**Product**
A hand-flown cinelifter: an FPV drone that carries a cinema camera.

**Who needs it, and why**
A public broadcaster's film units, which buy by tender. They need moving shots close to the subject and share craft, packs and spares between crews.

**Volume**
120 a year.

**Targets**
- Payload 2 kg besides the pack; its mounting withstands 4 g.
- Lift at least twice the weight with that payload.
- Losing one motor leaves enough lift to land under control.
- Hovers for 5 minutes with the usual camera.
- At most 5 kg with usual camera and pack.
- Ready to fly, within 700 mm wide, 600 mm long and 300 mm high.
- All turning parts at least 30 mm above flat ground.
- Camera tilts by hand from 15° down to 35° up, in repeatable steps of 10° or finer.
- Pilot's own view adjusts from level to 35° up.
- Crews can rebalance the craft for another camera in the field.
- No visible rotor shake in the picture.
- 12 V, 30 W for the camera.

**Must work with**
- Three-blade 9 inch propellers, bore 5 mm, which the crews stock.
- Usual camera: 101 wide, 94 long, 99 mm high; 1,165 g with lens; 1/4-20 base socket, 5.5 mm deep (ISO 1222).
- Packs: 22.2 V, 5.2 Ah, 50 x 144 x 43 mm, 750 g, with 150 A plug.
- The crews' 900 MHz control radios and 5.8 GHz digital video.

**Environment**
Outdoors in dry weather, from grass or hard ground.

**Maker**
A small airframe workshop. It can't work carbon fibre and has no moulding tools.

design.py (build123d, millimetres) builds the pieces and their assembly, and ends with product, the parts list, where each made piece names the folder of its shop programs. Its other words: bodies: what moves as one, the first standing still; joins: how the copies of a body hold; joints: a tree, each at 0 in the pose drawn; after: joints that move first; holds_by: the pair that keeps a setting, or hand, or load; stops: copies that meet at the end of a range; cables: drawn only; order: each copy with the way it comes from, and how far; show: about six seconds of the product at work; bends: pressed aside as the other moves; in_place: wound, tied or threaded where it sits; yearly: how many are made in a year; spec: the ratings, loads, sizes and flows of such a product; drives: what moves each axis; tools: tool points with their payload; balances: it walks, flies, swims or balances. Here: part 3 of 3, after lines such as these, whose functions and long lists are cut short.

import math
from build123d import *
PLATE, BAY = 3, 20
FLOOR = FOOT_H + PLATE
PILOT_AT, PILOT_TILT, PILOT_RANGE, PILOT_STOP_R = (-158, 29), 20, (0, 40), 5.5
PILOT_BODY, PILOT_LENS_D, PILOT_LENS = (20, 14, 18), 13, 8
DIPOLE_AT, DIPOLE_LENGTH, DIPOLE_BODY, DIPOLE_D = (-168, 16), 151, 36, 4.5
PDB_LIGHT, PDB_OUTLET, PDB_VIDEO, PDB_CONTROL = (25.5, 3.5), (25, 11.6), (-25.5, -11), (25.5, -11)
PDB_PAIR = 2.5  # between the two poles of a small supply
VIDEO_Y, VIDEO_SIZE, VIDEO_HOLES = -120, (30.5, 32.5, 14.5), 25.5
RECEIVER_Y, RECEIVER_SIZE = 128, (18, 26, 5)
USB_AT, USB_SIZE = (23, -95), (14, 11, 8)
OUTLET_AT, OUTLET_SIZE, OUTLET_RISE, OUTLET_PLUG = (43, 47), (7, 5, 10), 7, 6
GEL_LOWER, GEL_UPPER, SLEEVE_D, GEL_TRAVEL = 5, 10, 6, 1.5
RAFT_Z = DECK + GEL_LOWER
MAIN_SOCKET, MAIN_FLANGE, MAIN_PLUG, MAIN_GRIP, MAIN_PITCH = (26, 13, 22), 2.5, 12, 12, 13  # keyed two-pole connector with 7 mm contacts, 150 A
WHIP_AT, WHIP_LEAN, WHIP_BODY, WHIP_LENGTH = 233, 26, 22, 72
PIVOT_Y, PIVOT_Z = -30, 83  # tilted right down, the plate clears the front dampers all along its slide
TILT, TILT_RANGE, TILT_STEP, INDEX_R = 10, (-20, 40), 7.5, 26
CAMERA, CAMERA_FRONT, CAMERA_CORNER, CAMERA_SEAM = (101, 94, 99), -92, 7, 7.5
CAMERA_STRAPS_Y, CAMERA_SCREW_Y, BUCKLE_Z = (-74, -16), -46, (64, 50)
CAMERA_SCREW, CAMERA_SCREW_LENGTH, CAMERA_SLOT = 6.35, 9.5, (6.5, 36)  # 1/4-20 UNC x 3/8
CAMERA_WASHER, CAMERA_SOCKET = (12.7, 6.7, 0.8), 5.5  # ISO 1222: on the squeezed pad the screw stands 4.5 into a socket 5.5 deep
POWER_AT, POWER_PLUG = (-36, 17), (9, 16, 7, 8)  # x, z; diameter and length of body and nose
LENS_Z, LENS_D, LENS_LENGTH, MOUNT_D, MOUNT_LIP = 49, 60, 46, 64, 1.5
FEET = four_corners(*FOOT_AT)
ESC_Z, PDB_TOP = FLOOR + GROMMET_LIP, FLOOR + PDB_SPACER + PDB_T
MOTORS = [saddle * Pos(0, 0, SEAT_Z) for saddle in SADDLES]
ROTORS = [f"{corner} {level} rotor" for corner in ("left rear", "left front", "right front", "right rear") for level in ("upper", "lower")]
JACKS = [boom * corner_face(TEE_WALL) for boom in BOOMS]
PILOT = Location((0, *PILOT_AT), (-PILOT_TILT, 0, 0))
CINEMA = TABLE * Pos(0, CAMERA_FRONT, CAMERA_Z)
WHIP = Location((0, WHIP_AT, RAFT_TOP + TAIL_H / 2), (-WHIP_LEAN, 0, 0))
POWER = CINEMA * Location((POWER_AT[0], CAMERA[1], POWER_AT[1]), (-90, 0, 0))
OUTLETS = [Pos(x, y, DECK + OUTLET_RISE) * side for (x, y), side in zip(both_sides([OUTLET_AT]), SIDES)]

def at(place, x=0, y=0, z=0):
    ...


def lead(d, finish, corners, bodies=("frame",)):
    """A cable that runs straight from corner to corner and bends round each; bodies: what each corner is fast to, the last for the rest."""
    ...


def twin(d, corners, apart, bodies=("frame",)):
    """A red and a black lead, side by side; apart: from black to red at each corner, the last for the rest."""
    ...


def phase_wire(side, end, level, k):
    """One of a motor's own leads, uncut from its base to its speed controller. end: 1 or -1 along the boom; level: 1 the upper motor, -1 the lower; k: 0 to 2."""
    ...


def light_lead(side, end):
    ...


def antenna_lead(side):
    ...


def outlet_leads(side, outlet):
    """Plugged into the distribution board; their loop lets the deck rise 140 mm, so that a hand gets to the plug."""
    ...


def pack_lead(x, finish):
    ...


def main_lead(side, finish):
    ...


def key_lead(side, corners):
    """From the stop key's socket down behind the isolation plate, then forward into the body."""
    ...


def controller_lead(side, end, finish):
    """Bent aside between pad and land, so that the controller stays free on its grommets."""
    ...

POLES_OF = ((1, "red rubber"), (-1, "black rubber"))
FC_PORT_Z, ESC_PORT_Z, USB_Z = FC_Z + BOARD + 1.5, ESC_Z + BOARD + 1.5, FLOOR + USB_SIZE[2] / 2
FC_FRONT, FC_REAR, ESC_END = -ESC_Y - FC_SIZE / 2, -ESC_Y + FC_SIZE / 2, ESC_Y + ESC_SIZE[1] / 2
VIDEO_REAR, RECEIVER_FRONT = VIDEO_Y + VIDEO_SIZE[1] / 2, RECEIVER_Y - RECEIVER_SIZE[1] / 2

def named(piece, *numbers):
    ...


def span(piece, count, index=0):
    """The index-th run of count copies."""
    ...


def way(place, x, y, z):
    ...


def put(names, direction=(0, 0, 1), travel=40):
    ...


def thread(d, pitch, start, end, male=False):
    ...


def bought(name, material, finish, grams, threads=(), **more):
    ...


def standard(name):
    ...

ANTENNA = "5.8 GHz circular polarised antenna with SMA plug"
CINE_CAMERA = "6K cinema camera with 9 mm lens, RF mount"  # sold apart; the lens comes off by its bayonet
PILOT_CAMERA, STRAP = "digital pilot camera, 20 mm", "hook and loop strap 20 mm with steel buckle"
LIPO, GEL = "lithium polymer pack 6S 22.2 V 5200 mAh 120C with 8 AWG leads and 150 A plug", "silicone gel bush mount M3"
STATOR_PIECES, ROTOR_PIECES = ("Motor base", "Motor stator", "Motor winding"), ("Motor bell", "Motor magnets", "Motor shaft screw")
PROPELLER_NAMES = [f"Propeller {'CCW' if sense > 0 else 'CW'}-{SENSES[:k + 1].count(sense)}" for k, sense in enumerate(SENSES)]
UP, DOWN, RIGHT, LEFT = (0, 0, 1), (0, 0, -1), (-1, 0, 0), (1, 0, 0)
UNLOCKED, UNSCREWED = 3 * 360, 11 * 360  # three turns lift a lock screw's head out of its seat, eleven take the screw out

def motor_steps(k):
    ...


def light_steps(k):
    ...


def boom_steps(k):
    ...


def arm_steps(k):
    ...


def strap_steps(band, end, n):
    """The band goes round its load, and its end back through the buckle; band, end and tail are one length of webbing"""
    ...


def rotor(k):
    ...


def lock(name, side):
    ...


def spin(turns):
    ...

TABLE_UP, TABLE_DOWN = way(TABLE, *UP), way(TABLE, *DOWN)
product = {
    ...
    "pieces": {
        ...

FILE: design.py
        "Antenna cap": bought(ANTENNA, "PC", "white plastic", 2),
        "Pack": bought(LIPO, "lithium polymer", "#64666a plastic", 740),
        "Pack plug": bought("keyed two-pole anti-spark plug, 150 A, 7 mm contacts", "PA6", "dark grey plastic", 15),
        "Pack socket": bought("keyed two-pole socket with screw flange, 150 A, 7 mm contacts", "PA6", "dark grey plastic", 14),
        "Key socket": bought("two-pole push-pull socket, size 0B", "brass", "nickel", 5),
        "Stop key": bought("two-pole push-pull plug, size 0B, contacts bridged", "brass", "nickel", 8),
        "Lower gel bush": bought(GEL, "silicone", "black rubber", 1.1),
        "Upper gel bush": bought(GEL, "silicone", "black rubber", 1.1),
        "Pack strap": bought(STRAP, "fabric", "black fabric", 5),
        "Camera strap": bought(STRAP, "fabric", "black fabric", 9),
        "Strap end": bought(STRAP, "fabric", "black fabric", 1.5),
        "Strap tail": bought(STRAP, "fabric", "black fabric", 2),
        "Pack strap end": bought(STRAP, "fabric", "black fabric", 1),
        "Pack strap tail": bought(STRAP, "fabric", "black fabric", 1.5),
        "Strap buckle": bought(STRAP, "steel", "steel", 2),
        "Cinema camera": bought(CINE_CAMERA, "aluminium", "#1d1d1f paint", 925, [thread(CAMERA_SCREW, 1.27, (0, CAMERA_SCREW_Y - CAMERA_FRONT, 0), (0, CAMERA_SCREW_Y - CAMERA_FRONT, CAMERA_SOCKET))]),
        "Lens mount": bought(CINE_CAMERA, "stainless steel", "steel", 25),
        "Lens": bought(CINE_CAMERA, "aluminium", "black anodised", 210),
        "Lens glass": bought(CINE_CAMERA, "glass", "#0b0d12 plastic", 5),
        "Camera screw": bought("camera screw 1/4-20 x 3/8, socket head", "stainless steel", "steel", 5.1, [thread(CAMERA_SCREW, 1.27, (0, 0, 0), (0, 0, -CAMERA_SCREW_LENGTH), male=True)]),
        "Standoff": bought("aluminium round spacer M3 x 20, threaded, outside 6", "aluminium", "black anodised", 1.2, [thread(3, 0.5, (0, 0, 0), (0, 0, BAY))]),
        "Board spacer": bought("round spacer M3 x 3, bore 3.2, outside 6, nylon", "PA6", "black plastic", 0.1),
        "Damper washer": bought("fender washer for M3, 3.2 x 13 x 1", "steel", "blackened steel", 1),
        "Camera washer": bought("light washer 1/4 inch, AN960C416L, 6.7 x 12.7 x 0.8", "stainless steel", "steel", 0.6),
        "Press nut": bought("broaching nut M3 for laminates, knurled shank", "steel", "zinc steel", 0.3, [thread(3, 0.5, (0, 0, -1.5), (0, 0, 1.5))]),
        # Screws without a lock nut go in with medium threadlocker; the camera screw, the stand screws and the tilt's lock screws, which are undone in use, go in dry
        **{name: standard("ISO7380 M3x10") for name in ("Bottom plate screw", "Top plate screw", "Foot screw")},
        **{name: standard("ISO7380 M3x14") for name in ("Board screw", "Rear stack screw")},
        **{name: standard("ISO4762 M3x35") for name in ("Root bolt", "Tee bolt")},
        **{name: standard("ISO7380 M3x20") for name in ("Front stack screw", "Tail screw")},
        **{name: standard("ISO10642 M3x10") for name in ("Hanger screw", "Lock screw")},
        **{name: standard("ISO10511 M3") for name in ("Root nut", "Tee nut", "Saddle nut", "Board nut", "Tail nut")},
        "Tee key screw": standard("ISO7380 M3x5"),
        "Motor screw": standard("ISO4762 M3x8"),
        "Stand screw": standard("ISO4762 M3x12"),
        "Tee cross bolt": standard("ISO4762 M3x32"),
        "Saddle bolt": standard("ISO4762 M3x45"),
        "Tee lug screw": standard("ISO4762 M3x10"),
        "Damper screw": standard("ISO4762 M3x25"),
        "Pivot screw": standard("ISO4762 M4x10"),
        "Pivot washer": standard("DIN137 M4"),
        "Pilot camera washer": standard("DIN137 M2"),
        "Holder screw": standard("ISO4762 M2x10"),
        **{name: standard("ISO4762 M2x8") for name in ("Cheek screw", "Pilot camera screw", "Light cap screw")},
        "Video unit screw": standard("ISO4762 M2x6"),
    },
    "bodies": {
        "frame": ["Bottom plate-1"],
        "raft": ["Isolation plate-1", "Pack pad-1", "Pack-1", "Pack plug-1", "Pack socket-1", "Tail holder-1", "Tail dipole-1", "Key socket-1", "Stop key-1", *span("Tail screw", 2), *span("Tail nut", 2),
                 *span("Pack strap", 2), *span("Strap buckle", 2, 1), *span("Pack strap end", 2), "Pack strap tail-1", *span("Tilt stand", 2), *span("Stand screw", 4), *span("Nut bar", 2), *span("Lower gel bush", 6), *span("Upper gel bush", 6)],
        "camera mount": ["Camera plate-1", "Camera pad-1", "Cinema camera-1", "Lens mount-1", "Lens-1", "Lens glass-1", "Camera screw-1", "Camera washer-1", "Power plug-1", *span("Tilt hanger", 2), *span("Hanger screw", 6),
                         *span("Pivot screw", 2), *span("Pivot washer", 2), *span("Camera strap", 2), *span("Strap buckle", 2), *span("Strap end", 2), "Strap tail-1"],
        "left lock": ["Lock screw-1"],
        "right lock": ["Lock screw-2"],
        "pilot camera": ["Pilot camera-1", "Pilot camera glass-1", *span("Pilot camera screw", 4), *span("Pilot camera washer", 4)],
        **{name: [*(f"{piece}-{k + 1}" for piece in ROTOR_PIECES), PROPELLER_NAMES[k], f"Propeller nut-{k + 1}"] for k, name in enumerate(ROTORS)},
    },
    "joins": [
        *[[f"Press nut-{k}", "Bottom plate-1" if k <= len(FEET) else "Top plate-1", "press"] for k in range(1, 11)],
        *[[f"{tube}-{k}", f"{half}-{k}", "clamp"] for k in (1, 2) for tube, half in (("Boom", "Tee top"), ("Boom", "Tee bottom"), ("Stem", "Tee top"), ("Stem", "Tee bottom"), ("Stem", "Root mount A"), ("Stem", "Root mount B"))],
        *[[f"Boom-{k // 4 + 1}", f"Motor saddle-{k + 1}", "clamp"] for k in range(8)],
        *[[f"Capacitor-{k}", f"Speed controller-{k}", "solder"] for k in (1, 2)],
        *[[f"{piece}-{k}", f"Light cap-{k}", "glue"] for piece in ("Light lens", "Arm board") for k in range(1, 5)],
        *[[f"Camera outlet-{k}", "Top plate-1", "glue"] for k in (1, 2)],
        ["Nose dipole-1", "Dipole holder-1", "glue"], ["Tail dipole-1", "Tail holder-1", "glue"], ["Key socket-1", "Tail holder-1", "glue"],
        # Plugs hold by their sprung contacts, the camera's and the stop key by a latch, and come out by hand
        ["Pack plug-1", "Pack socket-1", "press"], ["Outlet plug-1", "Camera outlet-2", "press"], ["Power plug-1", "Cinema camera-1", "press"], ["Stop key-1", "Key socket-1", "press"],
        # Double-sided tape, which peels off
        ["Receiver-1", "Bottom plate-1", "glue"], ["USB socket-1", "Bottom plate-1", "glue"], ["Pack pad-1", "Isolation plate-1", "glue"], ["Camera pad-1", "Camera plate-1", "glue"],
        *[[f"Capacitor pad-{k}", "Distribution board-1", "glue"] for k in (1, 2)],
        # Straps are drawn tight through their buckles and closed by hook and loop
        *[[f"Pack strap-{k}", held, "tie"] for k in (1, 2) for held in ("Pack-1", "Isolation plate-1")],
        *[[f"Camera strap-{k}", held, "tie"] for k in (1, 2) for held in ("Cinema camera-1", "Camera plate-1")],
    ],
    "joints": [
        *[rotor(k) for k in range(8)],
        # The gel gives sideways and in tilt too
        {"name": "isolation", "type": "slide", "on": "frame", "moves": "raft", "at": [0, 0, RAFT_Z], "axis": [0, 0, 1], "range": [-GEL_TRAVEL, GEL_TRAVEL], "holds_by": ["Lower gel bush-1", "Top plate-1"]},
        {"name": "camera tilt", "type": "hinge", "on": "raft", "moves": "camera mount", "at": [0, PIVOT_Y, PIVOT_Z], "axis": [-1, 0, 0], "range": [limit - TILT for limit in TILT_RANGE],
         "after": {"left lock": UNLOCKED, "right lock": UNLOCKED}, "holds_by": ["Lock screw-1", "Tilt stand-1"]},
        lock("left lock", 1), lock("right lock", -1),
        {"name": "pilot tilt", "type": "hinge", "on": "frame", "moves": "pilot camera", "at": [0, *PILOT_AT], "axis": [-1, 0, 0], "range": [limit - PILOT_TILT for limit in PILOT_RANGE],
         "holds_by": ["Pilot camera-1", "Nose cheek-1"]},
    ],
    "stops": [
        *[{"joint": "camera tilt", "at": limit - TILT, "between": ["Lock screw-1", "Tilt stand-1"]} for limit in TILT_RANGE],
        *[{"joint": "pilot tilt", "at": limit - PILOT_TILT, "between": ["Pilot camera screw-3", "Nose cheek-1"]} for limit in PILOT_RANGE],
    ],
    "bends": [pair for k in range(1, 7) for pair in ([f"Lower gel bush-{k}", "Top plate-1"], [f"Upper gel bush-{k}", f"Damper washer-{k}"])],
    # 0.0091 N m an ampere: 40 A steadily, 45 A at the limit set in the controllers; 1050 rpm a volt at 22.2 V
    "drives": [{"joint": name, "by": [f"Motor stator-{k + 1}", f"Motor bell-{k + 1}"], "rated": 0.36, "peak": 0.41, "speed": 139800, "brake": False} for k, name in enumerate(ROTORS)],
    "tools": [{"on": "Camera plate-1", "at": list(at(CINEMA, 0, CAMERA[1] / 2, LENS_Z)), "payload_kg": 2}],
    # Pack rail, 22.2 V (25.2 V full): pack, 150 A plug, two 8 AWG leads, distribution board (laid out for 180 A steadily); pulling the plug cuts all drives.
    #   A fuse or cut-out on this rail would drop the craft, so there is none: the flight controller watches volts and amperes, and the charger each cell.
    #   Each speed controller hangs on the rail by two 10 AWG leads. Its own capacitor (6 A) and the board's two (3 A each) share the 17 A of ripple in a hover,
    #   and a 5 kW surge diode keeps braking spikes of 35 A under 35 V. The front controller drives the four upper motors, the rear one the four lower.
    #   Each motor's three 16 AWG leads (60 A for seconds) run insulated and uncut through bush, boom, tee and stem, and are soldered to the controller's pads.
    #   The motors have no brakes or encoders: the controllers brake them and read their speed from the back voltage.
    # Behind a 7 A fuse on the distribution board:
    #   12 V, twice 3 A: two regulators, each through a plug on the board to one camera outlet; the right one feeds the cinema camera.
    #   9 V, 1 A: a third regulator, to the video unit, which feeds the pilot camera and two antennas.
    #   5 V, 0.5 A: a short-proof converter on the 9 V rail, for the four arm lights alone (0.15 A in white); their signal comes from the flight controller through 220 ohms.
    # 5 V, 2 A: the flight controller's regulator, fed from the rear speed controller's socket through the stop key; to the receiver only. The ribbons have no supply core.
    #   The radio's arming switch and its failsafe stop the motors; pulling the stop key takes the flight controller's supply.
    "cables": [
        *[pack_lead(side * MAIN_PITCH / 2, finish) for side, finish in POLES_OF],
        *[main_lead(side, finish) for side, finish in POLES_OF],
        *[controller_lead(side * end, end, finish) for side, finish in POLES_OF for end in (1, -1)],
        *[phase_wire(side, end, level, k) for side in (0, 1) for end in (1, -1) for level in (1, -1) for k in range(3)],
        *[light_lead(side, end) for side in (0, 1) for end in (1, -1)],
        *[antenna_lead(side) for side in (0, 1)],
        *[core for side, outlet in zip((1, -1), OUTLETS) for core in outlet_leads(side, outlet)],
        *twin(1.4, [at(OUTLETS[1], z=OUTLET_PLUG), at(OUTLETS[1], z=55), at(OUTLETS[1], 0, -14, 68), at(POWER, 0, -18, POWER_PLUG[1] + 30), at(POWER, z=POWER_PLUG[1] + 12), at(POWER, z=POWER_PLUG[1])],
              [(1.6, 0, 0)], ["frame", "frame", "frame", "camera mount"]),  # the camera's power, with a loop for the tilt
        lead(0.8, "white plastic", [(0, -ESC_END, ESC_PORT_Z), (0, -ESC_END - 5, ESC_PORT_Z), (0, -ESC_END - 5, FC_PORT_Z), (0, FC_FRONT, FC_PORT_Z)]),  # ribbon, front controller
        lead(0.8, "white plastic", [(0, ESC_END, ESC_PORT_Z), (0, ESC_END + 5, ESC_PORT_Z), (2.6, ESC_END + 5, 34), (2.6, -10, 34), (7, -31, 34), (7, -40, FC_PORT_Z), (7, FC_REAR, FC_PORT_Z)]),  # ribbon, rear controller
        lead(1.4, "grey rubber", [(10, FC_REAR, FC_PORT_Z), (10, -41, FC_PORT_Z), (PDB_CONTROL[0], -24, 32), (*PDB_CONTROL, 32), (*PDB_CONTROL, PDB_TOP)]),  # light signal and its ground
        *[lead(1, finish, [(x - 8, FC_REAR, FC_PORT_Z), (x - 8, -40, FC_PORT_Z), (x - 8, -31, 33.5), (x, -10, 33.5), (x, 100, 33.5), (x, 104, FLOOR + 2.5), (x, RECEIVER_FRONT, FLOOR + 2.5)])
          for x, finish in ((1.1, "red rubber"), (0, "black rubber"), (-1.1, "white rubber"))],  # receiver: 5 V, ground, signal
        key_lead(1, [(13.6, 150, ESC_PORT_Z), (13.6, 104, ESC_PORT_Z), (3.5, 94, ESC_PORT_Z), (3.5, ESC_END, ESC_PORT_Z)]),  # from the rear controller's socket to the stop key
        key_lead(-1, [(4.6, 135, 34), (4.6, -10, 34), (8.4, -31, 34), (8.4, -40, FC_PORT_Z), (8.4, FC_REAR, FC_PORT_Z)]),  # from the stop key to the flight controller
        lead(1.8, "grey rubber", [(-6, FC_FRONT, FC_PORT_Z), (-6, VIDEO_REAR, FC_PORT_Z)]),  # video unit's data
        *twin(1.2, [(*PDB_VIDEO, PDB_TOP), (*PDB_VIDEO, 30.5), (-23, -40, 30.5), (-23, -84, 29), (-8, -95, 24), (-8, VIDEO_REAR, 24)], [(0, -PDB_PAIR, 0), (0, -PDB_PAIR, -1.5), (0, 0, -1.5)]),  # video unit's 9 V
        lead(2, "black rubber", [(6, FC_FRONT, FC_PORT_Z), (6, -87, FC_PORT_Z), (6, USB_AT[1], USB_Z), (USB_AT[0] - USB_SIZE[0] / 2, USB_AT[1], USB_Z)]),  # USB extension
        lead(1, "black rubber", [at(PILOT, 0, PILOT_BODY[1] / 2, 0), at(PILOT, 0, PILOT_BODY[1] / 2 + 3, 0), (0, -143.6, 31.5), (0, -138.6, 25.5), (0, VIDEO_Y - VIDEO_SIZE[1] / 2, 25.5)],
             ["pilot camera", "pilot camera", "frame"]),  # the pilot camera's lead, with slack for the tilt
        lead(1.1, "black rubber", [(-2, DIPOLE_AT[0] + 1.4, FLOOR + 0.7), (-2, -156, FLOOR + 0.7), (-6, -142, FLOOR + 0.7), (-6, -142, 35), (-4, -100, 35), (-2.4, 104, 35), (-2.4, 109, FLOOR + 2.5), (-2.4, RECEIVER_FRONT, FLOOR + 2.5)]),
        lead(1.1, "black rubber", [at(WHIP, z=-WHIP_BODY / 2), at(WHIP, z=-WHIP_BODY / 2 - 20), (0, 170, FLOOR + 2.5), (0, RECEIVER_Y + RECEIVER_SIZE[1] / 2, FLOOR + 2.5)], ["raft", "raft", "frame"]),
    ],
    # Cables are no steps: the motors' leads are drawn through boom and stem before the tee is shut; they and the main leads are soldered before the deck goes on,
    # and deck and raft come off again without unsoldering
    "order": [
        *[motor_steps(k) for k in range(8)],
        *[light_steps(k) for k in range(4)],
        *[boom_steps(k) for k in range(2)],
        *[arm_steps(k) for k in range(2)],
        {"group": "nose", "steps": [{"put": ["Pilot camera-1", "Pilot camera glass-1"]}, put(["Nose cheek-1"], LEFT), put(["Nose cheek-2"], RIGHT),
                                    *[put(named(f"Pilot camera {part}", k, k + 2), side) for part in ("washer", "screw") for k, side in ((1, LEFT), (2, RIGHT))]]},
        {"group": "deck", "steps": [{"put": ["Top plate-1"]}, put(named("Press nut", *range(5, 11)), DOWN), put(span("Camera outlet", 2))]},
        {"group": "raft", "steps": [{"put": ["Isolation plate-1"]}, put(span("Tilt stand", 2)), put(span("Nut bar", 2), DOWN), put(span("Stand screw", 4)), put(["Pack pad-1"])]},
        {"group": "tail", "steps": [{"put": ["Tail holder-1"]}, put(["Pack socket-1"]), put(["Tail dipole-1"], way(WHIP, *UP)), put(["Key socket-1"], (0, -1, 0), 15)]},
        {"group": "camera", "steps": [
            {"put": ["Camera plate-1"]}, put(span("Tilt hanger", 2), TABLE_DOWN), put(span("Hanger screw", 6), TABLE_UP), put(["Camera pad-1"], TABLE_UP),
            put(["Cinema camera-1", "Lens mount-1", "Lens-1", "Lens glass-1"], TABLE_UP), put(["Camera washer-1"], TABLE_DOWN), put(["Camera screw-1"], TABLE_DOWN, 60), put(["Power plug-1"], way(POWER, *UP)),
            *[step for k in (1, 2) for step in strap_steps(f"Camera strap-{k}", f"Strap end-{k}", k)], {"put": ["Strap tail-1"], "in_place": "wound"}]},
        {"put": ["Bottom plate-1"]}, put(span("Press nut", 4)), *[put([f"Foot-{k}", f"Foot washer-{k}"], DOWN) for k in range(1, 5)], put(span("Foot screw", 4), DOWN),
        put(["@arm 1"], UP, 120), put(["@arm 2"], UP, 120), put(span("Standoff", 8)), put(span("Bottom plate screw", 16), DOWN),
        put(span("Board screw", 4) + span("Front stack screw", 4) + span("Rear stack screw", 4), DOWN), put(span("Board spacer", 4)), put(["Distribution board-1"]),
        *[put([f"Speed controller-{k + 1}", *span("Speed controller grommet", 4, k)]) for k in range(2)],
        put(span("Capacitor pad", 2)), put(span("Capacitor", 2)), put(["Flight controller-1", *span("Flight controller grommet", 4)]), put(span("Board nut", 12)),
        put(["Video unit-1", "Receiver-1", "USB socket-1"]), put(span("Video unit screw", 4), DOWN),
        put(["@nose"]), put(["Dipole holder-1"], DOWN), put(span("Cheek screw", 2) + span("Holder screw", 2), DOWN), put(["Nose dipole-1"], LEFT, 100),
        put(["@deck"], UP, 140), put(span("Top plate screw", 16) + named("Cheek screw", 3, 4)),
        put(span("Lower gel bush", 6)), put(span("Damper sleeve", 6)), put(["@raft"], UP, 140), put(span("Upper gel bush", 6)), put(span("Damper washer", 6)), put(span("Damper screw", 6)),
        put(["@tail"], (0, 1, 0), 40), put(span("Tail screw", 2)), put(span("Tail nut", 2), DOWN),
        put(["@camera"], UP, 140), *[{"put": named(piece, k), "path": [[side * 35, 0, 0], [0, -220, 0]]} for piece in ("Pivot washer", "Pivot screw", "Lock screw") for k, side in ((1, 1), (2, -1))],
        put(["Pack-1"], UP, 80), *[step for k in (1, 2) for step in strap_steps(f"Pack strap-{k}", f"Pack strap end-{k}", k + 2)], {"put": ["Pack strap tail-1"], "in_place": "wound"},
        *[put([f"Antenna {part}-{k + 1}" for part in ("plug", "stalk", "cap")], way(JACKS[k], *UP), 20) for k in range(2)],
        *[put([name], way(MOTORS[k], *UP), 25) for k, name in enumerate(PROPELLER_NAMES)],
        *[put([f"Propeller nut-{k + 1}"], way(MOTORS[k], *UP), 15) for k in range(8)],
        put(["Outlet plug-1"], UP, 160), put(["Pack plug-1"]), put(["Stop key-1"], (0, 1, 0)),
    ],
    "show": [
        {"move": {"left lock": UNLOCKED, "right lock": UNLOCKED}, "seconds": 0.4},
        {"move": {"camera tilt": -30, "pilot tilt": -20}, "seconds": 0.7},
        {"move": {"camera tilt": 22.5, "pilot tilt": 15}, "seconds": 0.9},
        {"move": {"left lock": 0, "right lock": 0}, "seconds": 0.4},
        {"light": True, "seconds": 0.3},
        {"move": {**spin(2), "isolation": -1}, "seconds": 1.2},
        {"move": {**spin(14), "isolation": 0}, "seconds": 2.6, "steady": True},
    ],
    "spec": {"grams": 4415, "size": [600, None, None], "volts": 22.2,
             "loads": [{"on": "Motor saddle-3", "newtons": 60, "way": [0, 0, 1]}, {"on": "Camera plate-1", "newtons": 80, "way": [0, 0, -1]}]},  # a motor pair's full thrust; 2 kg at 4 g
}
